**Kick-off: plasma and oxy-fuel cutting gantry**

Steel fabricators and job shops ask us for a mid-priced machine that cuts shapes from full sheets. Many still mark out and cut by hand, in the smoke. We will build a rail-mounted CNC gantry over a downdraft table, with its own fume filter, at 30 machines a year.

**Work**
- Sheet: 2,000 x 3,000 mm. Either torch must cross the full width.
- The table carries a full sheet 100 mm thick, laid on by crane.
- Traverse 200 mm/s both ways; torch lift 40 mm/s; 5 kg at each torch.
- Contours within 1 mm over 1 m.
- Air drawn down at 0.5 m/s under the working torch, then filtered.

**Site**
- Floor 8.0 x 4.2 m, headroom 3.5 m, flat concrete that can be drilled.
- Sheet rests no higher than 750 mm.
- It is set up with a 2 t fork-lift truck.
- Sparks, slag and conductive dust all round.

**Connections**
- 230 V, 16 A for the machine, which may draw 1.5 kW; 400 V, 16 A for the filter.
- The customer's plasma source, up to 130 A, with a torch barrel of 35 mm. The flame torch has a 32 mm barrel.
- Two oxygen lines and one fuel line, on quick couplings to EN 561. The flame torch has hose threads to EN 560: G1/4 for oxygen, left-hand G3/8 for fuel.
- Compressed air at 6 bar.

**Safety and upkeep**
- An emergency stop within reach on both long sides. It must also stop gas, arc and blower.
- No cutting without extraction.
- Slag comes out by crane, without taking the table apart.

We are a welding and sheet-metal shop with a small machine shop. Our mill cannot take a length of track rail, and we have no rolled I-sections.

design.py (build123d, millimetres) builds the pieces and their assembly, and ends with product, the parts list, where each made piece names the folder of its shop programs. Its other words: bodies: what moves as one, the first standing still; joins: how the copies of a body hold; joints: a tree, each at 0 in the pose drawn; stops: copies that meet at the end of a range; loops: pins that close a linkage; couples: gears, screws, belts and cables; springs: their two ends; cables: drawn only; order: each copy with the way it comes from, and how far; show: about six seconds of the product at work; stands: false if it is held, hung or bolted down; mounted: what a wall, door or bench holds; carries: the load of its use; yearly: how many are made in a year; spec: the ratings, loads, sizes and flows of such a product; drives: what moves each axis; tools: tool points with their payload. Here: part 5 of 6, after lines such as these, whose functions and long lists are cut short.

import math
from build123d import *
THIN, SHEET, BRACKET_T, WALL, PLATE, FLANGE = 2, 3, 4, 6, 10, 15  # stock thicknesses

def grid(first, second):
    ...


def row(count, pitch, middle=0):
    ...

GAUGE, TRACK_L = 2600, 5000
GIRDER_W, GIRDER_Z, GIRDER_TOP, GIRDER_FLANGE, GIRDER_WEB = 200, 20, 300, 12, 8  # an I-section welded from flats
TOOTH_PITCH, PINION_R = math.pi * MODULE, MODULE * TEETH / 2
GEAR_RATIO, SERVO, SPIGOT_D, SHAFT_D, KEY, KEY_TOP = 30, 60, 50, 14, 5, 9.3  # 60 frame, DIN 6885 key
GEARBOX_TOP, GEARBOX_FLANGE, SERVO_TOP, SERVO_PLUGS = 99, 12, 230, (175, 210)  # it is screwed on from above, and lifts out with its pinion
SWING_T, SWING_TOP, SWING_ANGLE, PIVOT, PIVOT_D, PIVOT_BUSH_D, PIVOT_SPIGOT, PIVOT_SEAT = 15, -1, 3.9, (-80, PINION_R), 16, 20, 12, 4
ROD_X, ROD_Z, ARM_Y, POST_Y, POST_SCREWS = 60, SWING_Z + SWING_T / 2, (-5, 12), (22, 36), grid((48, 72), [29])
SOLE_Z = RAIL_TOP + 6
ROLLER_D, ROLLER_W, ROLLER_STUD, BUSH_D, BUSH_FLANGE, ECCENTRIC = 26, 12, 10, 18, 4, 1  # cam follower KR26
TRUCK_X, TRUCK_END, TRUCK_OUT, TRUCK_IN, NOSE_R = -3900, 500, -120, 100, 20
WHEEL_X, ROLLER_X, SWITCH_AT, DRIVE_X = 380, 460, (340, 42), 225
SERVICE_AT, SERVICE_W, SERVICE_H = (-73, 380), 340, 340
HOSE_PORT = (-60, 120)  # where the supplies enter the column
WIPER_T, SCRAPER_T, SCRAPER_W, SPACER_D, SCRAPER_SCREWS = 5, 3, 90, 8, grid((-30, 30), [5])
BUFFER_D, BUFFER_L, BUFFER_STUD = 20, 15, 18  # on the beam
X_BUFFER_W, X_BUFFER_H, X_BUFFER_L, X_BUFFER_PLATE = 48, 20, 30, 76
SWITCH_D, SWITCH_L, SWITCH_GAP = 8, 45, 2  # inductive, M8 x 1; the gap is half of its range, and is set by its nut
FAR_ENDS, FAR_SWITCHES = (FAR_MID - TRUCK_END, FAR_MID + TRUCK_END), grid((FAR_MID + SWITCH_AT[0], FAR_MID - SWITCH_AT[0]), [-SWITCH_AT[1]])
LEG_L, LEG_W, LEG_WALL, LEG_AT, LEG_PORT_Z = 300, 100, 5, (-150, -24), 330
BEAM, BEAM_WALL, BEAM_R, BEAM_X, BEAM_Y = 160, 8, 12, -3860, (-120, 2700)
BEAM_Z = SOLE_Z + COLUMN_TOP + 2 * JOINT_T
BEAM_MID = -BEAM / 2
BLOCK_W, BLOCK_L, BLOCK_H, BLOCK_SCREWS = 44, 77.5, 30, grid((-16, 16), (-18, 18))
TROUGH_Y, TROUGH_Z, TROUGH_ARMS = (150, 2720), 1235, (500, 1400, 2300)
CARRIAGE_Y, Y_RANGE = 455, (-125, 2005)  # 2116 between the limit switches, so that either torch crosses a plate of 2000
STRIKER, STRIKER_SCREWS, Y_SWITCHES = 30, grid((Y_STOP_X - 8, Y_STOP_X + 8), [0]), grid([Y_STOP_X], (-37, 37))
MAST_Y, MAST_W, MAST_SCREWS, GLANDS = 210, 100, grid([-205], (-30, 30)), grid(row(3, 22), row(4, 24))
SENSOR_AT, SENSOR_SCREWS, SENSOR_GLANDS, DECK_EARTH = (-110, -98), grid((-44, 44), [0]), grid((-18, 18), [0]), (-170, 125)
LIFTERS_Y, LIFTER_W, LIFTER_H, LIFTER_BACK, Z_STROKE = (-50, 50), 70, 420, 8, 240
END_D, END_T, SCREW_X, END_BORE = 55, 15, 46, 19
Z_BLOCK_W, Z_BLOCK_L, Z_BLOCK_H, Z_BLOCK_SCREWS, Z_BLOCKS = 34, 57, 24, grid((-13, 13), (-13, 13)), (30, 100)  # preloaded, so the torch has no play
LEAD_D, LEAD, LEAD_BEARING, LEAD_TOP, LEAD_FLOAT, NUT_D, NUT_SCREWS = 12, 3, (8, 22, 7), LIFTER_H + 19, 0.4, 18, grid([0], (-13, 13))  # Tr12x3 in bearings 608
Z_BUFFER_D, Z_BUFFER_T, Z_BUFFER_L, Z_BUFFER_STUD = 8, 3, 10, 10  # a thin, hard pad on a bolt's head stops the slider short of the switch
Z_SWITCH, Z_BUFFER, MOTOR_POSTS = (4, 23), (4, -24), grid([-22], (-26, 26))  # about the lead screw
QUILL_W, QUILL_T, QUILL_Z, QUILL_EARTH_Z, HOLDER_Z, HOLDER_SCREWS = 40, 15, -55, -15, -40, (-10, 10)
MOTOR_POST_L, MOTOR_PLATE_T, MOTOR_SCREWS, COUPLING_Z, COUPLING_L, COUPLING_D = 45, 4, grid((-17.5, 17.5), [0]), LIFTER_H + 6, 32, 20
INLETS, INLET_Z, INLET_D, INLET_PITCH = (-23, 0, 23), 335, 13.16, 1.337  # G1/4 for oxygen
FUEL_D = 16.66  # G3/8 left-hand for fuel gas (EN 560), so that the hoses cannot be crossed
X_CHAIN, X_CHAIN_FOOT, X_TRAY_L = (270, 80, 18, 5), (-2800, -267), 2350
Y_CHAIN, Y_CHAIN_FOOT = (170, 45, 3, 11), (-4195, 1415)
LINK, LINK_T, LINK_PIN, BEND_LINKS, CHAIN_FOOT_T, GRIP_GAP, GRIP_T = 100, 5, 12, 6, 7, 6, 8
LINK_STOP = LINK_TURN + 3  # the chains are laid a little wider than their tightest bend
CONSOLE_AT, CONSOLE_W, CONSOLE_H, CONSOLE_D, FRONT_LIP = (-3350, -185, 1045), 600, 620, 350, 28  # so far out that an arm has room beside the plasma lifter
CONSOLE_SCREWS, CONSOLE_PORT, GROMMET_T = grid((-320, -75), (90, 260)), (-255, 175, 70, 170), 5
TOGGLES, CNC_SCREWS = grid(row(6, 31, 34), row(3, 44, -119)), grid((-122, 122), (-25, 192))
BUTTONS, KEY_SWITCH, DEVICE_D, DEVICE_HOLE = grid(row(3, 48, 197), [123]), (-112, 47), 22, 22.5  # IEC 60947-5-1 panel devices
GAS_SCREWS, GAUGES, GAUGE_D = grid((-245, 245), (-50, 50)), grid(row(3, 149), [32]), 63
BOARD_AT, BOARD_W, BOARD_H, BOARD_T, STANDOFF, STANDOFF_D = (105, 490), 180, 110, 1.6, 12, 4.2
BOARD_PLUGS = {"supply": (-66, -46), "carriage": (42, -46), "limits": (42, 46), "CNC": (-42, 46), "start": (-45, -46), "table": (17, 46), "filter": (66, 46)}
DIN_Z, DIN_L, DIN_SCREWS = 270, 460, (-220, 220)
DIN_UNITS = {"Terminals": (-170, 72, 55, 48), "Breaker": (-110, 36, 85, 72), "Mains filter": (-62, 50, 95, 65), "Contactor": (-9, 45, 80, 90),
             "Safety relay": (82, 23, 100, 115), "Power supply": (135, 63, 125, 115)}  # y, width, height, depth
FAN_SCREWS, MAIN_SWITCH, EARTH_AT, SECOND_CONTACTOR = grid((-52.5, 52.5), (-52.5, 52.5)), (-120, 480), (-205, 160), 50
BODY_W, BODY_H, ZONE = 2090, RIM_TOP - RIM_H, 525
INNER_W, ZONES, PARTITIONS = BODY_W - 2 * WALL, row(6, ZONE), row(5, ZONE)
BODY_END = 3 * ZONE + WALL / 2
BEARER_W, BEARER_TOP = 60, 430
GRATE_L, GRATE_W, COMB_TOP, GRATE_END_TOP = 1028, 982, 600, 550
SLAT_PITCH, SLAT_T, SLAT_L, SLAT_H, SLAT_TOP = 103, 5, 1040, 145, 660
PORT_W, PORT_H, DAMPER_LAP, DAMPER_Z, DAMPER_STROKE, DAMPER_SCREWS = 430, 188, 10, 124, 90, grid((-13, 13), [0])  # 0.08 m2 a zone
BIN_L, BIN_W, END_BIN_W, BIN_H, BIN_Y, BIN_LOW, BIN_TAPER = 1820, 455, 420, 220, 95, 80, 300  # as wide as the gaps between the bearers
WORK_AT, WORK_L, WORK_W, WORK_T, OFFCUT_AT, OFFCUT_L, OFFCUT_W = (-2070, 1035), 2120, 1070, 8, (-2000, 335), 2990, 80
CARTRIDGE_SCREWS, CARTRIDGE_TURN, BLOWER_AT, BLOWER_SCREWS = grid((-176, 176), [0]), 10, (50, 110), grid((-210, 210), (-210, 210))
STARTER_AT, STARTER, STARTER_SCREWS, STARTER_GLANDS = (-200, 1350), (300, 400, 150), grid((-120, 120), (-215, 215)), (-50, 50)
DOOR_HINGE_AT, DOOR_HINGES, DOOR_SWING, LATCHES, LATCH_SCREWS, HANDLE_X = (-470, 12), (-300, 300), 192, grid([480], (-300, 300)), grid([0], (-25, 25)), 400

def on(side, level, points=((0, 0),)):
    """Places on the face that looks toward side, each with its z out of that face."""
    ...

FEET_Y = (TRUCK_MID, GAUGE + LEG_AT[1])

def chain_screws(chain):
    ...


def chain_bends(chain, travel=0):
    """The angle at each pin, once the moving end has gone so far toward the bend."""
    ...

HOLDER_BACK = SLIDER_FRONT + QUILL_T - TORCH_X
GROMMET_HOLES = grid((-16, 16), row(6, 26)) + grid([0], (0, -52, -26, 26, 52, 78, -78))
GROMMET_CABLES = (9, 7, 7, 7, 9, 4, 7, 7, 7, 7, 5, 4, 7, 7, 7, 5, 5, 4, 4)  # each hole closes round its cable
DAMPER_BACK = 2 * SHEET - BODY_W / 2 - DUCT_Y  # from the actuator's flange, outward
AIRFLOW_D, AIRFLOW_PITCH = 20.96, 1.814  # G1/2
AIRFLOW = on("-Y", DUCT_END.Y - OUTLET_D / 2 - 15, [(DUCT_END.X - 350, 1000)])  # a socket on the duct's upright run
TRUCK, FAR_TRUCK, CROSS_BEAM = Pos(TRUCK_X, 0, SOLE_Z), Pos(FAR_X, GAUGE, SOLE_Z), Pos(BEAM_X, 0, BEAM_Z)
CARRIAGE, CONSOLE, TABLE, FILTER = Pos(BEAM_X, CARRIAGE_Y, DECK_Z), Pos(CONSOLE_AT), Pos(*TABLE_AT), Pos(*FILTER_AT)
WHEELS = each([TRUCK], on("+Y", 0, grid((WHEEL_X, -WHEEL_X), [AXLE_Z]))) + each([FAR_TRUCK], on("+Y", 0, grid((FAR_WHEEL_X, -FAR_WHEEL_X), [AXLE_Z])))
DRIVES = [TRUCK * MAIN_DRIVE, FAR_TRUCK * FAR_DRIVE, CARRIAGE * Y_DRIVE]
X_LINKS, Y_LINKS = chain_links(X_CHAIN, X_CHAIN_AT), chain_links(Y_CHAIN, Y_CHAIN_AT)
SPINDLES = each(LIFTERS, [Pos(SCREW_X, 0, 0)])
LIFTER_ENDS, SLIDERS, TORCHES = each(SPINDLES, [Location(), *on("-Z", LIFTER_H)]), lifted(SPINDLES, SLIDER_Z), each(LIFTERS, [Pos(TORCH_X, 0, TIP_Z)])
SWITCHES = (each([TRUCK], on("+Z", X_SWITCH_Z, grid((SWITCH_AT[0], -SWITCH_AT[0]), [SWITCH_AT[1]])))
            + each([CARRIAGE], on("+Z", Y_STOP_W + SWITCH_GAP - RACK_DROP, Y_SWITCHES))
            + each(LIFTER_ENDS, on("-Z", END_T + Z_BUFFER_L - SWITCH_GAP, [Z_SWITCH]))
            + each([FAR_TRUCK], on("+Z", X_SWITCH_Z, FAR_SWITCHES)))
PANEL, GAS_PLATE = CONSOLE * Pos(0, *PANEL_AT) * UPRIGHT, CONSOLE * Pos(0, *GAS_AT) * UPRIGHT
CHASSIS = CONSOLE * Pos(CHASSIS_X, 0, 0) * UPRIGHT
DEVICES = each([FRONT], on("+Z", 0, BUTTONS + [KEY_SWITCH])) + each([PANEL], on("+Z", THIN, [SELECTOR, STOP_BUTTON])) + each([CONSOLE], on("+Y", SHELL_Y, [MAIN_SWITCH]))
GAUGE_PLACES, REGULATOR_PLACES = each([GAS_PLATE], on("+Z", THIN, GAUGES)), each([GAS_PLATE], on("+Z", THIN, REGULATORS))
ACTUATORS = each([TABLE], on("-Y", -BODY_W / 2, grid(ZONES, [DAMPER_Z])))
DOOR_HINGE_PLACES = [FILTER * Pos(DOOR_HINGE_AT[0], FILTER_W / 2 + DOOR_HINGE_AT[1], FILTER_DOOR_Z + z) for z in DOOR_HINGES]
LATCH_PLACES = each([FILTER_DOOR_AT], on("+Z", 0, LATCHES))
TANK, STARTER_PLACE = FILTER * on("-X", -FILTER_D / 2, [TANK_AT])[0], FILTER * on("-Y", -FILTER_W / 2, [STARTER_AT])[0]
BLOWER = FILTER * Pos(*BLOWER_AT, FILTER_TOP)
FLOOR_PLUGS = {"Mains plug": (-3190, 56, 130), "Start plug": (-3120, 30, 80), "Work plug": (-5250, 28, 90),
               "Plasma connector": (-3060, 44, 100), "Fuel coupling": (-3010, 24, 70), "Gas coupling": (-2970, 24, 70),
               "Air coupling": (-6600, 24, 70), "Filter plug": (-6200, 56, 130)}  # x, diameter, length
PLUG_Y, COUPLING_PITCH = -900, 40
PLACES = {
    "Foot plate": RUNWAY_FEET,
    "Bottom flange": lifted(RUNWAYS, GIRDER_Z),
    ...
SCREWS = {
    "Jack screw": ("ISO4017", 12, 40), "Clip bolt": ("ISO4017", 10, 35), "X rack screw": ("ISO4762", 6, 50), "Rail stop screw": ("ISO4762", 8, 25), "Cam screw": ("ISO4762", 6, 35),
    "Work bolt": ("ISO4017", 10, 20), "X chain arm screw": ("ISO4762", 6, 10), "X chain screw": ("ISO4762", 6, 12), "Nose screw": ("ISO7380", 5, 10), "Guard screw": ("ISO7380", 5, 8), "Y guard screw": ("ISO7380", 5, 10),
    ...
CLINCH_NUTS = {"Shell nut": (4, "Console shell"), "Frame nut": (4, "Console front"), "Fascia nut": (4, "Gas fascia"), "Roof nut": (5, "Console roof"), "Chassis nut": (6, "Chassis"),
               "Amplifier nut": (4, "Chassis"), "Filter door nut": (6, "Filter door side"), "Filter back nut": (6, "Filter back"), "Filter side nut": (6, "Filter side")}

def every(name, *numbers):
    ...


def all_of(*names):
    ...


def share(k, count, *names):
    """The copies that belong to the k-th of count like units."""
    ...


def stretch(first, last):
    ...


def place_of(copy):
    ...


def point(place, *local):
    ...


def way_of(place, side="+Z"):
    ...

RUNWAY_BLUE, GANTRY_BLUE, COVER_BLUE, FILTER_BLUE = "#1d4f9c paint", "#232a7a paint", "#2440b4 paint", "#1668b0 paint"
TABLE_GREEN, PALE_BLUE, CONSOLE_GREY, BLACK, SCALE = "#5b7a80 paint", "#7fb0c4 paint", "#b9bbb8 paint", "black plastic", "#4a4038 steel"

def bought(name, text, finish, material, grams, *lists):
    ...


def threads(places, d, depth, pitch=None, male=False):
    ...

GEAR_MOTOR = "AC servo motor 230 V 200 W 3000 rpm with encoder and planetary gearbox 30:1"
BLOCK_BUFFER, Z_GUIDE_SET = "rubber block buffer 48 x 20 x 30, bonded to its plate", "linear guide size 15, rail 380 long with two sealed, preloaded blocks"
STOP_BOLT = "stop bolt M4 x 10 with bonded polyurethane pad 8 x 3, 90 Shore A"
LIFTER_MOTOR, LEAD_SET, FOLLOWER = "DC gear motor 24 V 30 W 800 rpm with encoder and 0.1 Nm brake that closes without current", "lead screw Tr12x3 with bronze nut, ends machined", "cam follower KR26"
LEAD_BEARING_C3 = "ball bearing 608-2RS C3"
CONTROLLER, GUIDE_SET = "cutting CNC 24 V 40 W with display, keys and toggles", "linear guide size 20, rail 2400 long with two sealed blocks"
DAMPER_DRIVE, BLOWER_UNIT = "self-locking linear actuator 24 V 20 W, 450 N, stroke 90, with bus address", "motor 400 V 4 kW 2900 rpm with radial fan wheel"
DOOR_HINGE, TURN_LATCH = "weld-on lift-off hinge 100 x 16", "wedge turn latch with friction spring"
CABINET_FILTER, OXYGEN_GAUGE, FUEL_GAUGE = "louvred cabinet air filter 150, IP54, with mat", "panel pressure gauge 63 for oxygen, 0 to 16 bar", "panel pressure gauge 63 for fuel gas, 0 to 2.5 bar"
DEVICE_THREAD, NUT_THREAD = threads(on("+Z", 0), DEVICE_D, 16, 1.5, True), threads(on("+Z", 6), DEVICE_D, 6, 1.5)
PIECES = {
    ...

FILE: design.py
    **bought("Y chain link", "plastic drag chain link 170 x 45, pitch 100", BLACK, "PA6", 130),
    **bought("Y chain foot", "fixed end of plastic drag chain 170 x 45, with strain relief", BLACK, "PA6", 170),
    **bought("Y chain grip", "moving end bracket for plastic drag chain 170 x 45, with strain relief and steel inserts", BLACK, "PA6", 160, threads(on("+Z", 0, chain_screws(Y_CHAIN)), 6, GRIP_T)),
    **bought("Leg grommet", "cable grommet for a 25 hole", "black rubber", "rubber", 3),
    **bought("Earth lug", "upright crimp ring terminal (earth lug) for M6", "zinc steel", "copper", 3.5),
    **bought("Earth washer", "toothed lock washer DIN 6798 A 6.4", "zinc steel", "steel", 0.4),
    **bought("Mains plug", "CEE plug 230 V 16 A", "#2a5cc0 plastic", "PA6", 130),
    **bought("Start plug", "plug for the plasma source's machine interface: start, arc signal and divided arc voltage", BLACK, "PA6", 45),
    **bought("Work plug", "welding cable plug 35 mm2 200 A", "black rubber", "rubber", 110),
    **bought("Work lug", "upright crimp ring terminal 35 mm2 for M10", "zinc steel", "copper", 35),
    **bought("Filter plug", "CEE plug 400 V 16 A", "#c0281e plastic", "PA6", 160),
    **bought("Plasma connector", "plasma torch central connector 130 A", BLACK, "PA6", 150),
    **bought("Gas coupling", "gas quick coupling EN 561, coded for oxygen", "brass", "brass", 90),
    **bought("Fuel coupling", "gas quick coupling EN 561, coded for fuel gas", "brass", "brass", 90),
    **bought("Air coupling", "compressed air quick coupling, bore 7.2", "brass", "brass", 80),
    **bought("Roller stud", FOLLOWER, "steel", "steel", 30, threads(on("+Z", 23), ROLLER_STUD, 12, 1, True)),
    **bought("Roller", FOLLOWER, "steel", "steel", 35),
    **bought("Buffer", "rubber buffer 20 x 15 with M6 stud", "black rubber", "rubber", 12, threads(on("+Z", 0), 6, BUFFER_STUD, male=True)),
    **bought("X buffer", BLOCK_BUFFER, "black rubber", "rubber", 33),
    **bought("X buffer plate", BLOCK_BUFFER, "zinc steel", "steel", 35),
    **bought("Z buffer bolt", STOP_BOLT, "zinc steel", "steel", 4, threads(on("+Z", 0), 4, Z_BUFFER_STUD, male=True)),
    **bought("Z buffer", STOP_BOLT, "black rubber", "rubber", 0.2),
    **bought("Limit switch", "inductive proximity switch M8x1 24 V, 4 mm range on all metals", "chrome", "brass", 15, threads(on("+Z", SWITCH_L - 5), SWITCH_D, SWITCH_L - 5, 1, True)),
    **bought("Gearbox", GEAR_MOTOR, "aluminium", "aluminium", 750),
    **bought("Gearbox output", GEAR_MOTOR, "steel", "steel", 450),
    **bought("Servo", GEAR_MOTOR, "#202022 paint", "aluminium", 800),
    **bought("Servo rotor", GEAR_MOTOR, "steel", "steel", 350),
    **bought("Profile rail", GUIDE_SET, "#3c3c40 steel", "steel", 5200),
    **bought("Guide block", GUIDE_SET, "steel", "steel", 300, threads(on("+Z", BLOCK_H, BLOCK_SCREWS), 5, 7)),
    **bought("Z rail", Z_GUIDE_SET, "#3c3c40 steel", "steel", 480),
    **bought("Z block", Z_GUIDE_SET, "steel", "steel", 150, threads(on("+X", Z_BLOCK_H, Z_BLOCK_SCREWS), 4, 6)),
    **bought("Valve block", "gas solenoid valve block, three valves 24 V 8 W, G1/4 and G3/8 left-hand", "brass", "brass", 1300),
    **bought("Junction box", "junction box IP65 with terminals and glands", "grey plastic", "PC", 300),
    **bought("Lead bearing outer", LEAD_BEARING_C3, "steel", "steel", 8),
    **bought("Lead bearing inner", LEAD_BEARING_C3, "steel", "steel", 4),
    **bought("Lead screw", LEAD_SET, "steel", "steel", 330),
    **bought("Lead nut", LEAD_SET, "bronze", "bronze", 50),
    **bought("Lifter motor", LIFTER_MOTOR, "#202022 paint", "steel", 600, threads(on("-Z", 0, MOTOR_SCREWS), 4, 8)),
    **bought("Lifter motor shaft", LIFTER_MOTOR, "steel", "steel", 80),
    **bought("Breakaway holder", "magnetic breakaway torch holder with clamp 35 and switch 24 V", "#202022 paint", "aluminium", 450, threads(on("-X", HOLDER_BACK, grid(HOLDER_SCREWS, [0])), 6, 12)),
    **bought("Plasma torch", "plasma machine torch 130 A, barrel 35", BLACK, "PA6", 900),
    **bought("Flame torch", "oxy-fuel machine torch, barrel 32, three hoses", "brass", "brass", 1400,
             *[threads(on("+Z", INLET_Z + 10, [(0, y)]), d, 10, INLET_PITCH, True) for y, d in zip(INLETS, (FUEL_D, INLET_D, INLET_D))]),
    **bought("Igniter", "clamp-on torch igniter 24 V with capacitive height ring", "steel", "stainless steel", 300),
    **bought("Flashback arrestor", "flashback arrestor for oxygen G1/4", "brass", "brass", 130, threads(on("+Z", 11), INLET_D, 11, INLET_PITCH)),
    **bought("Fuel arrestor", "flashback arrestor for fuel gas G3/8 left-hand", "brass", "brass", 150, threads(on("+Z", 11), FUEL_D, 11, INLET_PITCH)),
    **bought("Ohmic cap", "spring clip with ohmic contact for the torch's shield", "copper", "copper", 20),
    **bought("Plate sensor", "ohmic plate sensor 24 V, isolated, with PNP output", "grey plastic", "PC", 120),
    **bought("CNC", CONTROLLER, "zinc steel", "steel", 3200, threads(on("+Z", 0, CNC_SCREWS), 4, 9)),
    **bought("CNC display", CONTROLLER, "#20282a plastic", "PC", 100),
    **bought("CNC keys", CONTROLLER, "#4a5058 plastic", "PC", 120),
    **bought("CNC toggles", CONTROLLER, BLACK, "PC", 200),
    **bought("Off button", "push button 22 mm 24 V, red", "#c0281e plastic", "PA6", 40, DEVICE_THREAD),
    **bought("Push button", "push button 22 mm 24 V", BLACK, "PA6", 40, DEVICE_THREAD),
    **bought("Key switch", "key switch 22 mm 24 V", "chrome", "zinc", 70, DEVICE_THREAD),
    **bought("Selector", "selector switch 22 mm 24 V", BLACK, "PA6", 45, DEVICE_THREAD),
    **bought("Stop button", "emergency stop button 22 mm 24 V, two channels", "#c0281e plastic", "PA6", 70, DEVICE_THREAD),
    **bought("Stop box", "emergency stop button 24 V, two channels, in an IP65 box", "#e6c21e plastic", "PC", 190),
    **bought("Stop collar", "emergency stop legend ring 50", "#e6c21e plastic", "PC", 2),
    **bought("Main switch", "two-pole main switch 22 mm 230 V 16 A", "#c0281e plastic", "PA6", 80, DEVICE_THREAD),
    **bought("Device nut", "panel nut M22x1.5", BLACK, "PA6", 3, NUT_THREAD),
    **bought("Amplifier", "servo amplifier 230 V 200 W, 1.6 A rated, 5 A peak", "#2c2e32 plastic", "aluminium", 900),
    **bought("DIN rail", "DIN rail 35 x 7.5, 460 long", "zinc steel", "steel", 150),
    **bought("Terminals", "terminal strip 230 V 24 A with earth terminals and rail clip", "grey plastic", "PA6", 150),
    **bought("Breaker", "two-pole circuit breaker (fuse) 230 V 10 A with rail clip", "white plastic", "PA6", 220),
    **bought("Mains filter", "mains filter 230 V 10 A with rail clip", "zinc steel", "steel", 400),
    **bought("Contactor", "contactor 230 V 12 A, coil 24 V, with mirror contact and rail clip", "grey plastic", "PA6", 350),
    **bought("Safety relay", "two-channel safety relay 24 V 6 A with feedback loop and rail clip", "#e6c21e plastic", "PA6", 200),
    **bought("Power supply", "power supply 230 V to 24 V 10 A with rail clip", "aluminium", "aluminium", 900),
    **bought("Cabinet fan", "fan 120 x 38, 24 V 4 W", BLACK, "PBT", 220, threads(on("+Z", 38, FAN_SCREWS), 4, 38)),
    **bought("Cabinet filter", CABINET_FILTER, "grey plastic", "ABS", 140),
    **bought("Filter mat", CABINET_FILTER, "white felt", "felt", 4),
    **{k: v for name, text in (("Gauge", OXYGEN_GAUGE), ("Fuel gauge", FUEL_GAUGE)) for k, v in {
        **bought(name, text, "white plastic", "ABS", 190, threads(on("+Z", 0), GAUGE_D, 30, 1.5, True)), **bought(f"{name} scale", text, BLACK, "ABS", 2)}.items()},
    **bought("Gauge nut", "ring nut M63x1.5", BLACK, "PA6", 8, threads(on("+Z", 8), GAUGE_D, 8, 1.5)),
    **{k: v for name, text, d in (("Gas valve", "panel shut-off valve for oxygen G1/4, 16 bar", INLET_D), ("Regulator", "panel regulator for oxygen G1/4, 0 to 10 bar", INLET_D),
                                  ("Fuel valve", "panel shut-off valve for fuel gas G3/8 left-hand", FUEL_D), ("Fuel regulator", "panel regulator for fuel gas G3/8 left-hand, 0 to 1.5 bar", FUEL_D))
       for k, v in bought(name, text, "brass", "brass", 450, threads(on("+Z", 10), DEVICE_D, 10 + THIN, 1.5, True), threads(on("-Z", -72), d, 12, INLET_PITCH, True)).items()},
    **bought("Regulator knob", "push-on knob 34 for a spindle of 8", BLACK, "PA6", 20),
    **bought("Hose union", "hose union G1/4, nut and tail", "brass", "brass", 24, threads(on("+Z", 10), INLET_D, 10, INLET_PITCH)),
    **bought("Fuel union", "hose union G3/8 left-hand, nut and tail", "brass", "brass", 32, threads(on("+Z", 10), FUEL_D, 10, INLET_PITCH)),
    **bought("Regulator nut", "brass panel nut M22x1.5", "chrome", "brass", 12, NUT_THREAD),
    **bought("Actuator", DAMPER_DRIVE, "#e07020 plastic", "PC", 900),
    **bought("Actuator hub", DAMPER_DRIVE, "steel", "steel", 330, threads(on("-Z", DAMPER_BACK, DAMPER_SCREWS), 5, 8)),
    **bought("Cartridge", "flame-retardant pleated filter cartridge 325 x 800 with bayonet lugs", "white felt", "felt", 6500),
    **bought("Blower motor", BLOWER_UNIT, "#3a4654 paint", "aluminium", 42000),
    **bought("Blower wheel", BLOWER_UNIT, "steel", "steel", 17000),
    **bought("Fume duct", "spiral duct 250 with bends, flange, inlet box and socket G1/2", "zinc steel", "steel", 36000, threads(AIRFLOW, AIRFLOW_D, 15, AIRFLOW_PITCH)),
    **bought("Airflow switch", "thermal airflow switch 24 V 3 W, 1 to 20 m/s, IP65, with probe G1/2 and relay contact", "grey plastic", "PC", 300,
             threads(on("+Z", 0), AIRFLOW_D, 15, AIRFLOW_PITCH, True)),
    **bought("Dust bin", "steel dust bin 55 l with a gasket in its rim", "zinc steel", "steel", 8000),
    **bought("Bin clamp", "toggle clip for the rim of a dust bin", "zinc steel", "steel", 110),
    **bought("Pulse tank", "pulse-jet header 12 l 6 bar with two diaphragm valves 24 V 18 W and blow pipes", "aluminium", "aluminium", 11000),
    **bought("Filter starter", "motor starter 400 V 4 kW in an IP65 box, with isolator, overload, contactor (coil 24 V), run contact and pulse timer", "grey plastic", "PC", 5500),
    **bought("Door gasket", "self-adhesive EPDM foam seal 15 x 6", "black foam", "foam", 50),
    **bought("Door hinge", DOOR_HINGE, FILTER_BLUE, "steel", 120),
    **bought("Door knuckle", DOOR_HINGE, FILTER_BLUE, "steel", 110),
    **bought("Door handle", "weld-on bow handle 120", FILTER_BLUE, "steel", 190),
    **bought("Door latch", TURN_LATCH, "zinc steel", "steel", 50),
    **bought("Latch lever", TURN_LATCH, "zinc steel", "steel", 95),
}
PIECES["Spring post"]["threads"] = threads(on("+Y", POST_Y[1], [(ROD_X, ROD_Z)]), 8, POST_Y[1] - POST_Y[0])
PIECES["Main sole"]["threads"] = threads(on("+Z", PLATE, grid((SWITCH_AT[0], -SWITCH_AT[0]), [SWITCH_AT[1]])), SWITCH_D, PLATE, 1)
PIECES["Far sole"]["threads"] = threads(on("+Z", PLATE, FAR_SWITCHES), SWITCH_D, PLATE, 1)
PIECES["Carriage deck"]["threads"] = threads(on("+Z", PLATE, Y_SWITCHES), SWITCH_D, PLATE, 1)
PIECES["Lifter end"]["threads"] = threads(on("+Z", END_T, [Z_SWITCH]), SWITCH_D, END_T, 1)

# What moves as one
DRIVE_NAMES, DRIVE_HOSTS, LIFTER_NAMES = ("main", "far", "Y"), ("bridge", "bridge", "carriage"), ("plasma", "flame")
TORCH_SETS = (all_of("Breakaway holder", "Plasma torch", "Ohmic cap"), all_of("Torch clamp", "Pinch screw", "Flame torch", "Igniter", "Fuel arrestor", "Flashback arrestor"))
EARTH_SETS = list(zip(every("Earth washer"), every("Earth lug"), all_of("Earth nut", "Earth screw")))
ROLLER_HOSTS = ["bridge"] * 4 + ["carriage"] * 2
GAS_FITTINGS = ("Fuel valve", "Fuel regulator", "Gas valve", "Regulator")
SMALL_BODIES = {
    **{f"wheel {k + 1}": share(k, 4, "Wheel", "Wheel bearing outer") for k in range(4)},
    **{f"roller {k + 1}": share(k, 6, "Roller") for k in range(6)},
    **{f"{name} swing": share(k, 3, "Swing plate", "Pivot bush", "Gearbox", "Servo", "Gearbox screw") for k, name in enumerate(DRIVE_NAMES)},
    **{f"{name} pinion": share(k, 3, "Gearbox output", "Pinion", "Pinion screw") for k, name in enumerate(DRIVE_NAMES)},
    **{f"{name} rotor": share(k, 3, "Servo rotor") for k, name in enumerate(DRIVE_NAMES)},
    **{f"{name} slide": share(k, 2, "Slider", "Z block", "Lead nut", "Lead nut screw", "Quill", "Quill screw", "Holder screw") + TORCH_SETS[k] + [*EARTH_SETS[8 + k]]
       for k, name in enumerate(LIFTER_NAMES)},
    **{f"{name} spindle": share(k, 2, "Lead screw", "Lead bearing inner", "Coupling", "Coupling screw", "Lifter motor shaft") for k, name in enumerate(LIFTER_NAMES)},
    **{f"damper {k + 1}": share(k, 6, "Damper", "Damper screw", "Actuator hub") for k in range(6)},
    "blower": every("Blower wheel"),
    "filter door": all_of("Filter door", "Door gasket", "Door knuckle", "Door handle"),
    **{f"latch {k + 1}": [copy] for k, copy in enumerate(every("Latch lever"))},
    **{f"{axis} link {k + 1}": [copy] for axis in "XY" for k, copy in enumerate(every(f"{axis} chain link"))},
}
DRIVE_MOUNT = ("Spring post", "Pivot pin", "Pivot sleeve", "Pivot screw", "Post screw", "Spring rod", "Position nut", "Mesh spring", "Spring washer", "Spring nut")
ROLLER_PARTS = ("Roller bush", "Eccentric bush", "Roller stud", "Roller washer", "Roller nut")
EARTHED = [copy for parts in EARTH_SETS[:3] for copy in parts]  # in the console
TAKEN = set(sum(SMALL_BODIES.values(), []))
ON_CARRIAGE = [copy for copy in stretch("Y chain grip", "Flashback arrestor") + share(2, 3, *DRIVE_MOUNT, *ROLLER_PARTS) + every("Limit switch")[2:8] + every("Switch nut")[2:8]
               + [*EARTH_SETS[7]] if copy not in TAKEN]
ON_BRIDGE = [copy for copy in stretch("X chain arm", "X chain screw") + stretch("Main sole", "Regulator knob") + EARTHED if copy not in TAKEN and copy not in ON_CARRIAGE]


def joined(how, name, *others):
    """Each copy of name, with the nearest copy of each of the others."""
    apart = lambda a, b: (place_of(a).position - place_of(b).position).length
    return [[copy, min(every(other), key=lambda near: apart(copy, near)), how] for copy in every(name) for other in others]


def paired(how, name, other):
    """The copies of name in equal shares, each with one copy of the other."""
    return [[copy, mate, how] for k, mate in enumerate(every(other)) for copy in share(k, len(PLACES[other]), name)]


def resting(copy, name, middle, length, width):
    under = [other for other in every(name) if abs(place_of(other).position.X - middle[0]) < length / 2 and abs(place_of(other).position.Y - middle[1]) < width / 2]
    return [[copy, other, "rests"] for other in under]


WELDS = {  # the seams that locate each piece; the others round it are welded too
    "Web": ("Bottom flange", "Top flange"), "Stiffener": ("Web", "Bottom flange", "Top flange"), "Runway end": ("Web", "Bottom flange", "Top flange"), "Rail pad": ("Top flange",),
    "End rib": ("Runway end",),
    "Wheel cheek": ("Main sole",), "Outer side": ("Main sole", "Column head"), "Inner side": ("Main sole", "Column head"),
    **{name: ("Main sole", "Outer side", "Inner side") for name in ("Column front", "Column back", "Nose wall")},
    "Console post": ("Nose deck", "Console seat"), "Console seat": ("Column front",),
    "Far cheek": ("Far sole", "Far top"), "Far end": ("Far sole", "Far top"), "Leg": ("Far top", "Leg head"),
    **{name: ("Beam",) for name in ("Main foot", "Far foot", "Beam cap", "Guide seat", "Bar seat", "Y stop")}, "Trough arm": ("Beam", "Y trough"),
    "Console floor": ("Console shell",), "Console roof": ("Console shell",),
    **{name: ("Table floor",) for name in ("Near wall", "Far wall", "Table duct")},
    **{name: ("Table floor",) for name in ("Front wall", "Outlet wall", "Partition")},
    "End board": ("Front wall",), "Lifting lug": ("Bearer",), "Rim corner": ("Long rim", "End rim"), "Rim lug": ("Long rim",), "Duct roof": ("Table duct",), "Bin web": ("Slag bin",), "End bin web": ("End bin",),
    "Filter leg": ("Filter foot", "Filter base"), "Spark baffle": ("Tube sheet", "Filter face", "Filter back"),
    **{name: ("Filter base", "Hopper outlet") for name in ("Hopper side", "Hopper end")}, "Door hinge": ("Filter door side",), "Door knuckle": ("Filter door",), "Door handle": ("Filter door",),
    **{name: ("Filter base", "Filter roof", "Tube sheet", "Fan deck") for name in ("Filter face", "Filter back", "Filter side", "Filter door side")},
    "Bulge lid": ("Fan bulge", "Filter face"), "Outlet hood": ("Filter roof",),
}
JOINS = [join for name, others in WELDS.items() for join in joined("weld", name, *others)] + [[a, b, "weld"] for a, b in [
    *zip(every("Pinion shield"), all_of("Drive guard", "Far guard")),
    ("Nose deck-1", "Nose wall-1"), ("Nose deck-2", "Column back-1"), ("Table floor-1", "Table floor-2"), ("Table floor-2", "Table floor-3"),
    ("Near wall-1", "Near wall-2"), ("Far wall-1", "Far wall-2"), ("End rim-1", "Outlet wall-1"), ("End rim-2", "Front wall-1"),
    *grid(["Front wall-1"], ("Near wall-1", "Far wall-1")), *grid(["Outlet wall-1"], ("Near wall-2", "Far wall-2")),
    *grid(every("Partition", 3, 4, 5), ("Near wall-1", "Far wall-1")), *grid(every("Partition", 1, 2), ("Near wall-2", "Far wall-2")),
    *grid(["Long rim-1"], every("Near wall")), *grid(["Long rim-2"], every("Far wall")),
    *zip(every("Duct roof"), ["Near wall-2"] * 3 + ["Near wall-1"] * 3),
    *zip(every("Bearer"), all_of("Outlet wall", "Partition", "Front wall")),
    *grid(every("Cover post", 1, 2, 3), ["Near wall-2"]), *grid(every("Cover post", 4, 5, 6), ["Near wall-1"]),
    *grid(all_of("Filter face", "Filter back"), all_of("Filter side", "Filter door side")), *grid(every("Hopper side"), every("Hopper end")),
    *[pair for k in range(6) for pair in grid(share(k, 6, "Comb"), share(k, 6, "Grate end"))]]] + [
    *paired("press", "Wheel bearing outer", "Wheel"), *paired("press", "Pivot bush", "Swing plate"), *paired("press", "Lead bearing outer", "Lifter end"),
    *paired("press", "Lead bearing inner", "Lead screw"), *paired("press", "Standoff", "Chassis"),
    *[[dowel, head, "press"] for dowel, head in zip(every("Beam dowel"), all_of("Column head", "Leg head"))],
    *joined("glue", "Cable grommet", "Console floor"), *[join for name in DIN_UNITS for join in joined("clamp", name, "DIN rail")],
    *paired("glue", "X buffer", "X buffer plate"), *paired("glue", "Z buffer", "Z buffer bolt"),
    *joined("glue", "Door gasket", "Filter door"), *joined("clamp", "Bin clamp", "Dust bin", "Hopper outlet"), *joined("clamp", "Ohmic cap", "Plasma torch"),
    *joined("clamp", "Plasma torch", "Breakaway holder"), *joined("clamp", "Flame torch", "Torch clamp"), *joined("clamp", "Igniter", "Flame torch"),
    *[join for name in GAS_FITTINGS for join in joined("press", name, "Regulator knob")],
    *paired("glue", "Gauge scale", "Gauge"), *paired("glue", "Fuel gauge scale", "Fuel gauge"),
    *[join for name, (_, sheet) in CLINCH_NUTS.items() for join in paired("press", name, sheet)], ["Earth stud-1", "Console front-1", "press"],
    *joined("rests", "Slag bin", "Table floor"), *joined("rests", "End bin", "Table floor"),
    *[[comb, bearer, "rests"] for k in range(6) for comb in share(k, 6, "Comb") for bearer in every("Bearer")
      if abs(place_of(bearer).position.X - place_of(comb).position.X) < (GRATE_L + BEARER_W) / 2],
    *[[slat, comb, "rests"] for slat in every("Slat") for comb in every("Comb")
      if abs(place_of(slat).position.X - place_of(comb).position.X) < GRATE_L / 2 and abs(place_of(slat).position.Y - place_of(comb).position.Y) < SLAT_L / 2],
    *resting("Work plate-1", "Slat", WORK_AT, WORK_L, WORK_W + SLAT_L), *resting("Offcut-1", "Slat", OFFCUT_AT, OFFCUT_L, OFFCUT_W + SLAT_L),
]

# Axes
X_REACH = TRUCK_END + WIPER_T + SCRAPER_T + SHEET + X_BUFFER_L
X_RANGE = (X_REACH - TRACK_L - TRUCK_X, -X_REACH - TRUCK_X)
PER_MM = math.degrees(1 / PINION_R)
CHAINS = {"X": (X_CHAIN, X_LINKS, "frame", -1), "Y": (Y_CHAIN, Y_LINKS, "bridge", 1)}  # with what holds the foot, and the way to the bend


def joint(name, kind, host, place, side="+Z", moves=None, **more):
    return {"name": name, "type": kind, "on": host, "moves": moves or name, "at": point(place), "axis": way_of(place, side), **more}


JOINTS = [
    joint("X", "slide", "frame", TRUCK, "+X", "bridge", range=X_RANGE, lifts_off=True),
    joint("Y", "slide", "bridge", CARRIAGE, "+Y", "carriage", range=Y_RANGE),
    *[joint(f"Z {name}", "slide", "carriage", at, "+Z", f"{name} slide", range=(-Z_STROKE, 0)) for name, at in zip(LIFTER_NAMES, SLIDERS)],
    *[joint(f"{name} spindle", "hinge", "carriage", at) for name, at in zip(LIFTER_NAMES, SPINDLES)],
    *[joint(f"wheel {k + 1}", "hinge", "bridge", at) for k, at in enumerate(WHEELS)],
    *[joint(f"roller {k + 1}", "hinge", host, at) for k, (host, at) in enumerate(zip(ROLLER_HOSTS, PLACES["Roller"]))],
    *[joint(f"{name} swing", "hinge", host, at * Pos(*PIVOT), range=(-SWING_ANGLE, 0)) for name, host, at in zip(DRIVE_NAMES, DRIVE_HOSTS, DRIVES)],
    *[joint(f"{name} {part}", "hinge", f"{name} swing", at) for part in ("pinion", "rotor") for name, at in zip(DRIVE_NAMES, DRIVES)],
    *[joint(f"damper {k + 1}", "slide", "frame", at, range=(0, DAMPER_STROKE)) for k, at in enumerate(ACTUATORS)],
    joint("blower", "hinge", "frame", BLOWER),
    *[joint(f"latch {k + 1}", "hinge", "frame", at, holds_by=share(k, 2, "Latch lever", "Door latch")) for k, at in enumerate(LATCH_PLACES)],
    joint("filter door", "hinge", "frame", DOOR_HINGE_PLACES[0], range=(0, DOOR_SWING), after={"latch 1": 90, "latch 2": 90}, holds_by="hand", lifts_off=True),
    *[joint(f"{axis} link {k}", "hinge", f"{axis} link {k - 1}" if k > 1 else host, links[k], "-Y", range=(-bend, LINK_STOP - bend), limp=True)
      for axis, (chain, links, host, _) in CHAINS.items() for k, bend in enumerate(chain_bends(chain), 1)],
]
LOOPS = [{"between": [f"{axis} link {len(links) - 1}", body], "at": point(links[-1], LINK, 0, 0), "axis": way_of(links[-1], "-Y")}
         for (axis, (_, links, _, _)), body in zip(CHAINS.items(), ("bridge", "carriage"))]  # each chain's last link is pinned in its grip
STOPS = [
    *[{"joint": "X", "at": X_RANGE[1 - k % 2], "between": list(pair)} for k, pair in enumerate(zip(every("X buffer"), every("Rail stop")))],
    *[{"joint": "Y", "at": at, "between": ["Striker-1", buffer]} for at, buffer in zip(Y_RANGE, every("Buffer"))],
    *[{"joint": f"Z {name}", "at": at, "between": [f"Slider-{k + 1}", buffer]} for k, name in enumerate(LIFTER_NAMES) for at, buffer in zip((-Z_STROKE, 0), share(k, 2, "Z buffer"))],
    *[{"joint": f"{name} swing", "at": 0, "between": [f"Pinion-{k + 1}", rack]} for k, (name, rack) in enumerate(zip(DRIVE_NAMES, all_of("X rack", "Y rack")))],
    *[{"joint": f"damper {k + 1}", "at": at, "between": share(k, 6, *pair)} for k in range(6) for at, pair in ((0, ("Damper", "Table duct")), (DAMPER_STROKE, ("Actuator hub", "Actuator")))],
    {"joint": "filter door", "at": DOOR_SWING, "between": ["Filter door-1", "Filter back-1"]},
]
COUPLES = [
    *[{"follows": f"{name} pinion", "drive": axis, "ratio": way * PER_MM, "between": [f"Pinion-{k + 1}", rack]}
      for k, (name, axis, way, rack) in enumerate(zip(DRIVE_NAMES, "XXY", (1, -1, -1), all_of("X rack", "Y rack")))],
    *[{"follows": f"{name} rotor", "drive": f"{name} pinion", "ratio": GEAR_RATIO, "between": share(k, 3, "Servo rotor", "Gearbox output"), "unit": True} for k, name in enumerate(DRIVE_NAMES)],
    *[{"follows": f"{name} spindle", "drive": f"Z {name}", "ratio": -360 / LEAD, "between": share(k, 2, "Lead screw", "Lead nut"), "unit": True} for k, name in enumerate(LIFTER_NAMES)],
    *[{"follows": f"wheel {k + 1}", "drive": "X", "friction": True, "between": [f"Wheel-{k + 1}", f"Long rail-{k // 2 + 1}"]} for k in range(4)],
    *[{"follows": f"roller {k}", "drive": "Y", "friction": True, "between": [f"Roller-{k}", "Guide bar-1"]} for k in (5, 6)],
]
MOTORS = [  # the servos could give 860 N each; these are the forces to which their amplifiers limit them
    {"joint": "X", "by": ["Servo-1", "Servo rotor-1"], "rated": 500, "peak": 900, "speed": 200, "brake": False},  # half of it comes from Servo-2, in step on the far rail
    {"joint": "Y", "by": ["Servo-3", "Servo rotor-3"], "rated": 250, "peak": 450, "speed": 200, "brake": False},
    *[{"joint": f"Z {name}", "by": share(k, 2, "Lifter motor", "Lifter motor shaft"), "rated": 200, "peak": 260, "speed": 40, "brake": True} for k, name in enumerate(LIFTER_NAMES)],
    *[{"joint": f"damper {k + 1}", "by": share(k, 6, "Actuator", "Actuator hub"), "rated": 450, "peak": 450, "speed": 15, "brake": False} for k in range(6)],
    {"joint": "blower", "by": ["Blower motor-1", "Blower wheel-1"], "rated": 13, "peak": 26, "speed": 2900 * 6, "brake": False},
]


# Order of assembly
def put(copies, side="+Z", travel=100):
    """Copies that don't touch each other, each from that side of its own."""
    steps = {}
    for copy in copies:
        steps.setdefault(tuple(way_of(place_of(copy), side)), []).append(copy)
    return [{"put": together, "from": list(way), "travel": travel} for way, together in steps.items()]


def lay(copies, side="+Z", travel=300):
    """Copies one by one, from that side of the machine."""
    return [{"put": [copy], "from": way_of(Location(), side), "travel": travel} for copy in copies]


def drive_in(copies):
    """Screws, each along its own axis."""
    names = dict.fromkeys(copy.rsplit("-", 1)[0] for copy in copies)
    return [step for name in names for step in put([copy for copy in copies if copy.rsplit("-", 1)[0] == name], "+Z", SCREWS[name][2] + 2)]


def reach_in(copies, depth, aside):
    """Copies that go in along their own axis, from a place that they reach sideways."""
    return [{"put": step["put"], "path": [[depth * c for c in step["from"]], aside]} for step in put(copies)]


def by_way(copies, *path):
    """Copies that come the same way, given from their place outward."""
    return [{"put": list(copies), "path": list(path)}]


def thread_on(*names):
    """A chain comes linked up and is laid in whole."""
    return [{"put": [copy], "in_place": "threaded"} for copy in all_of(*names)]


def built(name, steps, side="+Z", travel=300):
    return [{"group": name, "steps": steps}, *lay([f"@{name}"], side, travel)]


def under_flange(copies, depth):
    """Copies at the runways' feet, each from its own side of the web."""
    return [step for n, way in enumerate((-1, 1)) for step in reach_in(copies[n::2], depth, [0, way * GIRDER_W, 0])]


def runway_steps(k):
    one = lambda *names: share(k, 2, *names)
    return built(f"runway {k + 1}", lay(one("Bottom flange", "Web", "Top flange")) + put(one("Stiffener"), "+Y") + put(one("Runway end")) + put(one("End rib")) + put(one("Rail pad"))
                 + under_flange(one("Jack nut"), 10) + under_flange(one("Jack screw"), 45))


def wheel_steps(k):
    one = lambda *names: share(k, 4, *names)
    first, second = zip(one("Wheel bearing outer"), one("Wheel bearing inner"))
    return (built(f"wheel set {k + 1}", put(one("Wheel")) + put(first, travel=20) + put(one("Bearing spacer"), "-Z", 40) + put(second, "-Z", 20), "-Z", 130)
            + put(one("Wheel shim"), "+Y", 80) + put(one("Axle"), travel=90) + put(one("Axle washer"), travel=30) + put(one("Axle nut"), travel=30))


def roller_steps(pairs):
    one = lambda *names: [copy for k in pairs for copy in share(k, 3, *names)]
    return (put(one("Roller bush"), "-Z", 15) + put(one("Eccentric bush"), travel=15) + put(one("Roller washer")[1::2], "-Z", 15) + put(one("Roller stud", "Roller"), "-Z", 30)
            + put(one("Roller washer")[::2], travel=15) + put(one("Roller nut"), travel=15))


SLEEVE_WAYS = ([[0, 0, SERVICE_AT[1]], [-200, 0, 0], [0, -250, 0]], [[0, 0, 20], [0, 200, 0]], [[0, 0, 400]])  # the main truck's goes in by the service opening
MOTOR_WAYS = ([[0, 0, 180], [0, -200, 0]], [[0, 0, 180], [0, 200, 0]], [[0, 0, 400]])


def swing_steps(k):
    one = lambda *names: share(k, 3, *names)
    return (built(f"{DRIVE_NAMES[k]} swing set", put(one("Swing plate")) + put(one("Pivot bush"), travel=20) + put(one("Pivot pin"), "-Z", 30), "-Z", 30)
            + [{"put": one("Pivot sleeve"), "path": SLEEVE_WAYS[k]}] + drive_in(one("Pivot screw"))
            + put(one("Spring post"), "-Z", 30) + drive_in(one("Post screw")) + lay(one("Position nut"), "-Z", 30) + put(one("Spring rod"), travel=95)
            + put(one("Mesh spring"), travel=60) + put(one("Spring washer"), travel=20) + put(one("Spring nut"), travel=20))


def motor_steps(k):
    """The gear motor goes in from above, with the machine on its rails."""
    one, name = lambda *names: share(k, 3, *names), f"{DRIVE_NAMES[k]} drive"
    unit = put(one("Gearbox", "Gearbox output", "Servo", "Servo rotor")) + put(one("Pinion"), "-Z", 40) + drive_in(one("Pinion screw"))
    aside = [[11 * c for c in way_of(DRIVES[k], side)] for side in ("+X", "-X", "-X", "+X")]  # past the motor's flange
    return ([{"group": name, "steps": unit}] + by_way([f"@{name}"], *MOTOR_WAYS[k])
            + [step for screw, way in zip(one("Gearbox screw"), aside) for step in by_way([screw], [0, 0, 27], way, *MOTOR_WAYS[k])])


def guard_steps(k):
    guard, side = all_of("Drive guard", "Far guard")[k], ("-Y", "+Y")[k]
    return built(f"{DRIVE_NAMES[k]} guard", put([guard]) + put(share(k, 2, "Pinion shield"), "+Y"), side, 120) + drive_in(share(k, 2, "Guard screw"))


def wiper_steps(k):
    one = lambda *names: share(k, 2, *names)
    return put(one("Wiper felt"), "+X", 20) + put(one("Wiper spacer"), travel=20) + put(one("Scraper"), "+X", 20) + put(one("X buffer plate", "X buffer"), "+X", 20) + drive_in(one("Scraper screw"))


def switch_steps(*numbers):
    return put(every("Limit switch", *numbers), travel=45) + put(every("Switch nut", *numbers), travel=30)


def earth_steps(*numbers):
    return [step for copies in zip(*[EARTH_SETS[k - 1] for k in numbers]) for step in put(copies, travel=14)]


def clinch(*names):
    return put(all_of(*names), travel=5)


def clinched(nuts, side):
    """A sheet that has its nuts pressed in before it is welded."""
    sheet = CLINCH_NUTS[nuts][1]
    return built(f"{sheet.lower()} with nuts", lay(every(sheet)) + clinch(nuts), side)


def lifter_steps(k):
    one, name = lambda *names: share(k, 2, *names), LIFTER_NAMES[k]
    ends = [put([end]) + put([outer, inner], travel=10) + put(buffer, travel=15) + switch_steps(5 + 2 * k + n)
            for n, (end, outer, inner, *buffer) in enumerate(zip(one("Lifter end"), one("Lead bearing outer"), one("Lead bearing inner"), one("Z buffer bolt"), one("Z buffer")))]
    slider = put(one("Slider")) + put(one("Lead nut"), "-Z", 30) + drive_in(one("Lead nut screw"))
    motor = put(one("Motor plate")) + put(one("Lifter motor", "Lifter motor shaft"), travel=40) + drive_in(one("Lifter motor screw"))
    torch = put(TORCH_SETS[k][:1], "+X", 20) + drive_in(one("Holder screw")) + earth_steps(9 + k) + put(one("Lifter hood"), "+X", 100) + drive_in(one("Hood screw"))
    screws = by_way(one("Lifter screw")[::2], [-20, 0, 0], [0, 0, -40], [0, 600, 0], [500, 0, 0], [0, 0, 1500]) + by_way(one("Lifter screw")[1::2], [-30, 0, 0], [0, 0, 1000])
    if name == "flame":
        torch += put(every("Flame torch"), travel=140) + drive_in(every("Pinch screw")) + put(every("Igniter"), "-Z", 100) + put(all_of("Fuel arrestor", "Flashback arrestor"), travel=20)
    else:
        torch += put(every("Plasma torch"), travel=140) + put(every("Ohmic cap"), "-Z", 40)
    return built(f"{name} lifter", put(one("Lifter back")) + put(one("Z rail"), "+X", 20) + drive_in(one("Z rail screw")) + lay(one("Z block"), travel=160)
                 + built(f"{name} lower end", ends[0], "-Z", 50) + built(f"{name} slider", slider, "+X", 50) + put(one("Quill"), "+X", 20) + drive_in(one("Quill screw"))
                 + put(one("Lead screw"), travel=LIFTER_H) + built(f"{name} top end", ends[1], travel=50) + drive_in(one("Lifter end screw"))
                 + put(one("Coupling"), travel=20) + put(one("Motor post"), travel=20) + built(f"{name} motor", motor, travel=40)
                 + drive_in(one("Motor post screw", "Coupling screw")) + torch, "+X", 50) + screws


TABLE_STEPS = (lay(all_of("Table floor", "Near wall", "Far wall", "Front wall", "Outlet wall", "Partition", "Table duct", "Duct roof", "Bearer", "Lifting lug", "Long rim", "End rim", "Rim corner", "Rim lug"), travel=520)
               + lay(every("End board"), "+X", 50) + put(every("Cover post"))
               + [{"put": [copy], "path": [[0, -DAMPER_STROKE, 0], [-x - BODY_END - ZONE, 0, 0]]} for copy, x in zip(every("Damper"), ZONES)][::-1]  # along the duct
               + put(all_of("Actuator", "Actuator hub"), travel=220) + drive_in(every("Actuator screw")) + by_way(every("Damper screw"), [0, 150, 0], [0, 0, 600])
               + put(every("Side cover"), "-Y") + drive_in(every("Side cover screw"))
               + put(every("Work lug"), travel=20) + drive_in(every("Work bolt")) + put(every("Work nut"), travel=20))
BIN_STEPS = [step for name, web in (("Slag bin", "Bin web"), ("End bin", "End bin web")) for k, copy in enumerate(every(name)) for step in (
    {"group": f"{name} {k + 1}", "steps": put([copy]) + put(every(web)[2 * k:2 * k + 2], travel=BIN_H)}, {"put": [f"@{name} {k + 1}"], "path": [[0, 12, 0], [0, 0, 520]]})]
DOOR_STEPS = put(every("Filter door")) + put(every("Door knuckle"), "+Y", 20) + put(every("Door handle"), travel=20) + put(every("Door gasket"), "-Z", 20)
FILTER_STEPS = (lay(every("Filter base")) + put(all_of("Hopper side", "Hopper end"), travel=30) + put(every("Hopper outlet"), "-Z") + put(every("Filter leg"), "-Z") + put(every("Filter foot"), "-Z")
                + clinched("Filter side nut", "+Z") + put(every("Filter face"), "+X") + lay(every("Spark baffle"), travel=1600) + lay(all_of("Tube sheet", "Fan deck"), travel=620) + clinched("Filter back nut", "-X")
                + clinched("Filter door nut", "+Y") + lay(all_of("Filter roof", "Outlet hood")) + lay(all_of("Bulge lid", "Fan bulge"), "+X")
                + put(every("Door hinge"), "+Y", 20) + by_way(every("Filter screw")[:8], [0, 0, -60], [0, 950, 0])
                + [{"put": [copy], "turn": {"at": point(place_of(copy)), "axis": [0, 0, 1], "angle": -CARTRIDGE_TURN}, "path": [[0, 0, -30], [0, 950, 0]]} for copy in every("Cartridge")]
                + put(all_of("Blower motor", "Blower wheel"), travel=320) + drive_in(every("Filter screw")[8:]) + put(every("Pulse tank"), travel=900) + put(every("Filter starter"))
                + drive_in(every("Filter fitting screw")) + built("door", DOOR_STEPS, travel=50) + put(all_of("Door latch", "Latch lever"), travel=30) + drive_in(every("Filter door screw"))
                + put(every("Dust bin"), "+Y", 900) + put(every("Bin clamp"), "+X", 40))

MAIN_TRUCK_STEPS = (put(every("Main sole")) + put(every("Wheel cheek")) + lay(all_of("Column back", "Column front", "Nose wall", "Outer side", "Inner side", "Column head"), travel=620)
                    + put(every("Nose deck"), "+X") + lay(all_of("Console post", "Console seat")) + put(every("Beam dowel", 1), travel=20)
                    + wheel_steps(0) + wheel_steps(1) + roller_steps((0, 1)) + switch_steps(1, 2) + swing_steps(0) + wiper_steps(0))
FAR_TRUCK_STEPS = (put(every("Far sole")) + put(every("Far cheek")) + put(every("Far end")) + lay(all_of("Far top", "Leg", "Leg head")) + put(every("Leg grommet"), travel=15) + put(every("Beam dowel", 2), travel=20)
                   + wheel_steps(2) + wheel_steps(3) + swing_steps(1) + wiper_steps(1) + switch_steps(9, 10)
                   + put(all_of("Leg cover", "Stop box")) + drive_in(every("Leg screw")))
BEAM_STEPS = (put(every("Beam")) + put(all_of("Main foot", "Far foot"), "-Z") + put(all_of("Beam cap", "Guide seat", "Y stop")) + put(every("Bar seat"), "+X") + put(every("Trough arm"), "-X") + put(every("Y trough"))
              + put(every("Profile rail")) + drive_in(every("Profile rail screw")) + lay(every("Guide block")[::-1], "-Y", 450) + put(every("Guide bar"), "+X") + put(every("Y rack"))
              + drive_in(all_of("Guide bar screw", "Y rack screw")) + put(every("Buffer"), travel=25) + put(every("Beam end cover"), "+Y", 120) + drive_in(every("End cover screw")))
CARRIAGE_STEPS = (put(every("Carriage deck")) + put(every("Striker"), "-Z") + drive_in(every("Block screw", 9, 10)) + put(every("Carriage apron"), "+X")
                  + drive_in(every("Apron screw", 1, 2, 3, 4)) + swing_steps(2) + switch_steps(3, 4) + put(every("Y guard"), "-X", 120) + drive_in(every("Y guard screw")) + earth_steps(8)
                  + put(all_of("Chain mast", "Valve block", "Junction box", "Plate sensor")) + drive_in(all_of("Mast screw", "Deck screw")) + put(every("Y chain grip"), "-Z", 20) + drive_in(every("Y chain screw")))
CHASSIS_STEPS = (lay(every("Chassis")) + clinch("Chassis nut", "Amplifier nut") + put(every("Standoff"), "-Z", 20) + put(all_of("Amplifier", "DIN rail", "Interface board")) + drive_in(all_of("Amplifier screw", "Board screw")) + earth_steps(2)
                 + [step for name in DIN_UNITS for step in put(every(name), "+X", DIN_L)])
CONSOLE_STEPS = (lay(all_of("Console floor", "Console shell", "Console roof")) + clinch("Shell nut", "Roof nut") + put(every("Cable grommet"), travel=20) + built("chassis", CHASSIS_STEPS, "+X", 400) + drive_in(every("Chassis screw"))
                 + reach_in(every("Cabinet fan"), 40, [400, 0, 0]) + put(all_of("Cabinet filter", "Filter mat"), travel=20) + drive_in(every("Fan screw")) + put(every("Main switch"), travel=60) + put(every("Device nut", 7), travel=50))
FRONT_STEPS = (lay(every("Console front")) + clinch("Frame nut") + put(every("Earth stud"), "-Z", 15) + earth_steps(1)
               + put(every("Panel plate")) + put(every("Panel frame")) + put(all_of("CNC", "CNC display", "CNC keys", "CNC toggles"), "-Z", 50) + drive_in(every("Panel screw"))
               + put(every("Stop collar")) + put(all_of("Off button", "Push button", "Key switch", "Selector", "Stop button")) + put(every("Device nut")[:6], travel=50))
GAS_STEPS = (lay(every("Gas plate")) + put(all_of("Gauge", "Gauge scale", "Fuel gauge", "Fuel gauge scale")) + put(every("Gauge nut")) + put(all_of(*GAS_FITTINGS), "-Z") + put(every("Regulator nut"))
             + put(every("Regulator knob")) + put(all_of("Hose union", "Fuel union"), travel=15))
ORDER = (
    put(every("Foot plate")) + put(every("Anchor"), travel=40) + runway_steps(0) + runway_steps(1) + under_flange(every("Anchor washer"), 30) + under_flange(every("Anchor nut"), 30)
    + lay(all_of("Short rail", "Long rail")) + put(every("Rail clip")) + drive_in(every("Clip bolt"))
    + put(every("X rack"), "-Y") + reach_in(every("X rack screw"), 62, [0, 0, 100]) + put(every("Switch cam"), "+Y") + put(every("Rail stop"), "+X") + drive_in(all_of("Cam screw", "Rail stop screw"))
    + built("table", TABLE_STEPS, travel=600) + BIN_STEPS
    + [step for k in range(6) for step in built(f"grate {k + 1}", put(share(k, 6, "Grate end")) + put(share(k, 6, "Comb")))] + put(every("Slat"))
    + built("filter", FILTER_STEPS, travel=1200) + put(every("Fume duct"), "-X") + by_way(every("Duct screw")[:4], [-40, 0, 0], [0, 0, 700]) + drive_in(every("Duct screw")[4:])
    + put(every("Airflow switch")) + earth_steps(4, 5, 6, 7)
    + lay(every("X tray")) + put(every("Tray anchor"), travel=50) + lay(every("X chain foot")) + put(every("Chain anchor"), travel=20)
    + built("main truck", MAIN_TRUCK_STEPS) + built("far truck", FAR_TRUCK_STEPS)
    + built("beam", BEAM_STEPS) + put(every("Beam washer"), travel=10) + drive_in(every("Beam bolt"))
    + lay(every("Y chain foot")) + drive_in(every("Y chain foot screw")) + put(every("Y chain foot nut"), travel=15)
    + built("torch carriage", CARRIAGE_STEPS, travel=500) + drive_in(every("Block screw")[:8])
    + built("lower rollers", put(every("Roller tongue")) + roller_steps([2]), "-Z", 60) + drive_in(every("Apron screw", 5, 6)) + lifter_steps(0) + lifter_steps(1)
    + put(every("X chain grip")) + put(every("X chain arm"), "-Y", 50) + drive_in(all_of("X chain arm screw", "X chain screw")) + thread_on("X chain link", "Y chain link")
    + motor_steps(0) + motor_steps(1) + motor_steps(2)
    + put(every("Nose cover"), "+X", 200) + drive_in(every("Nose screw")) + guard_steps(0) + guard_steps(1)
    + built("console", CONSOLE_STEPS) + reach_in(every("Console screw"), 40, [400, 0, 0]) + earth_steps(3) + built("console face", FRONT_STEPS, "+X", 100)
    + put(every("Gas fascia")) + clinch("Fascia nut") + drive_in(every("Roof screw", 1, 2))
    + put(every("Console trim"), "+Y") + drive_in(all_of("Front screw", "Trim screw")) + built("gas panel", GAS_STEPS, "+X", 100) + drive_in(every("Gas plate screw"))
    + put(every("Gas hood"), "-X") + drive_in(every("Roof screw", 3, 4)) + put(every("Service cover"), travel=20) + drive_in(every("Service screw"))
    + put(all_of("Work plate", "Offcut")) + lay(all_of(*FLOOR_PLUGS))
)


# Cables and hoses
def run(body, radius, start, *moves):
    """Straights from start, with bends between them. moves: pairs of the axes that change, and their new values."""
    corners = [Vector(*start)]
    for axes, values in zip(moves[::2], moves[1::2]):
        new = dict(zip(axes, values if len(axes) > 1 else [values]))
        corners.append(Vector(*[new.get(axis, old) for axis, old in zip("xyz", corners[-1])]))
    ways = [(b - a).normalized() for a, b in zip(corners, corners[1:])]
    points = [(corners[0], ways[0])]
    for corner, a, b in zip(corners[1:], ways, ways[1:]):
        back = radius * math.tan(math.radians(a.get_angle(b)) / 2)
        points += [(corner - a * back, a), (corner + b * back, b)]
    return [[body, [round(c, 1) for c in at], [round(c, 3) for c in way]] for at, way in points + [(corners[-1], ways[-1])]]


def back(points):
    return [[body, at, [-c for c in way]] for body, at, way in points[::-1]]


def in_chain(axis, lane):
    _, links, host, _ = CHAINS[axis]
    return [[f"{axis} link {k}" if k else host, point(at, LINK / 2, lane, 0), way_of(at, "+X")] for k, at in enumerate(links)]


def chain_end(axis, lane):
    return point(CHAINS[axis][1][-1], LINK, lane, 0)


def cable(d, finish, *parts):
    return {"d": d, "finish": f"{finish} rubber", "through": sum(parts, [])}


def from_floor(plug, lane, turn_x):
    x, y, z = point(X_LINKS[0], 0, lane, 0)
    return run("frame", 100, point(place_of(plug)), "y", PLUG_Y + 70, "xyz", (turn_x, -620, 12), "yz", (y, z), "x", x) + in_chain("X", lane)


def into_column(radius, lane, x, y, *moves):
    return run("bridge", radius, chain_end("X", lane), "x", x, "z", SOLE_Z + HOSE_PORT[1], "y", y, *moves)


def to_trough(lane):
    """The moves from behind the beam into the trough, up to the chain."""
    x, y, z = point(Y_LINKS[0], 0, lane, 0)
    return "xyz", (x, TROUGH_Y[0] - 10, z), "y", y


# Ends in the console: the corners from a terminal to the wiring plane between chassis and CNC
def din(name, side, shift=0):
    y, _, height, depth = DIN_UNITS[name]
    return [point(CHASSIS, y + shift, DIN_Z + side * (height / 2 + out), 0.4 * depth) for out in (0, 28)]


def amplifier(k, plug):
    return [point(PLACES["Amplifier"][k], -6, row(4, 34)[plug], 140)]


def board(connector):
    return [point(PLACES["Interface board"][0], *BOARD_PLUGS[connector], BOARD_T)]


def cnc(socket, shift=0):
    return [point(PANEL, shift, row(5, 60, 20)[socket], -77)]


def behind(device, shift=0):
    return [point(DEVICES[device], 0, shift, -45 - out) for out in ((0, 35) if device == 6 else (0,))]


def grommet(k):
    return [point(PLACES["Cable grommet"][0], *GROMMET_HOLES[k], z) for z in (0, 45 + 4 * k)]


def wired(d, one, two, x):
    corners = [*one, (x, *one[-1][1:]), (x, *two[-1][1:]), *two[::-1]]
    corners = [a for a, b in zip(corners, corners[1:] + [()]) if list(a) != list(b)]
    return run("bridge", 3 * d, corners[0], *[word for corner in corners[1:] for word in ("xyz", corner)])


def to_console(hole, end, x, start, *moves):
    """From start by these moves, under the hole of the grommet, through it and on to a terminal."""
    d, (u, v, z) = GROMMET_CABLES[hole], grommet(hole)[0]
    return run("bridge", 3 * d, start, *moves, "xy", (u, v), "z", z)[:-1] + wired(d, grommet(hole), end, x)


def gland(k):
    return point(PLACES["Junction box"][0], *GLANDS[k], 72)


def from_box(d, k, level, *moves):
    return run("carriage", 3 * d, gland(k), "z", level, *moves)


def tail(switch):
    return point(SWITCHES[switch], 0, 0, SWITCH_L)


def servo_plug(k, plug):
    return point(DRIVES[k], 0, -45, SERVO_PLUGS[plug])


def regulator(k, x=0, y=0, z=-86):
    return point(REGULATOR_PLACES[k], x, y, z)


def starter(side, k):
    return point(STARTER_PLACE, STARTER_GLANDS[k], side * (STARTER[1] / 2 + 20), STARTER[2] / 2)


def through_beam(x, y, z):
    """The moves from beside the leg's grommet through leg and beam into the column, so far off their middle."""
    return "xz", (BEAM_X + BEAM_MID + x, SOLE_Z + LEG_PORT_Z + z), "y", FEET_Y[1] + y, "z", BEAM_Z + BEAM / 2, "y", FEET_Y[0] + y


# Supplies and circuits
# 230 V 10 A from the mains plug: terminals, main switch, breaker, filter; then the 24 V supply, and by two contactors in series the three amplifiers (1.6 A, 5 A peak each).
# 24 V 10 A from the power supply: CNC, fan and safety relay; by the safety relay's contacts (6 A) both contactors' coils and the interface board.
# Servos 1 to 3: amplifiers 1 to 3, each by a power and an encoder cable. The far one's run in beam and leg, the Y one's in the Y chain. Of the axes, only the lifters have brakes.
# Interface board: two bridges (limited to 2 A) for the lifter motors, outputs for three valves, the lifters' brakes and the igniter, a relay for the plasma source's start, and inputs for
# the limit switches, the breakaway holder and the plate sensor; all by the control cable to the junction box. The four X switches have their own leads:
# each X servo homes on its own side, which squares the beam.
# The lifters' encoders and the height ring reach the CNC by the feedback cable from the junction box. The plasma torch finds the plate when its shield touches it.
# Plasma, 130 A from a source outside: torch lead, arc, plate, slats, combs, bearers, table, and back by the work lead. Start contact and arc voltage go by the start cable.
# Dampers: 24 V (0.8 A, one at a time) and bus from the interface board by the table cable.
# Filter: 400 V 16 A from its own plug to the starter, and from there to the blower (8 A) and, as 24 V, to the pulse valves. The board's fan output works the starter's
# contactor by the filter cable, and its run contact comes back the same way, in series with the airflow switch: the CNC opens no gas and strikes no arc without both.
# Earth: from the terminals to the chassis, the console's front, its floor with the main truck; through the X chain to both runways and the table; through the Y chain
# to the carriage and both quills; the filter's from its motor's terminal box.
# Either stop button, on the console or on the leg, opens both channels of the safety relay: that drops the amplifiers, the lifters, the valves, the arc, the dampers
# and the blower. The reset button works only once the mirror contacts of both contactors have closed.
POWER, SIGNAL, EARTH, GASES = "#d8701c", "#3c7a44", "#9ab82c", ("#8c2c24", "#28487c", "#28487c")  # fuel, heating oxygen, cutting oxygen
PLANE_X = [-3510 + 8 * k for k in range(8)]
LANES, MID_Y = [y + CONSOLE_AT[1] + CONSOLE_PORT[1] for _, y in GROMMET_HOLES[:6]], CARRIAGE.position.Y
PLASMA_TOP, OHMIC_TAB, SENSOR_LEADS = point(TORCHES[0], 0, 0, 385), point(TORCHES[0], 27, 0, 42), [point(PLACES["Plate sensor"][0], *at, 38) for at in SENSOR_GLANDS]
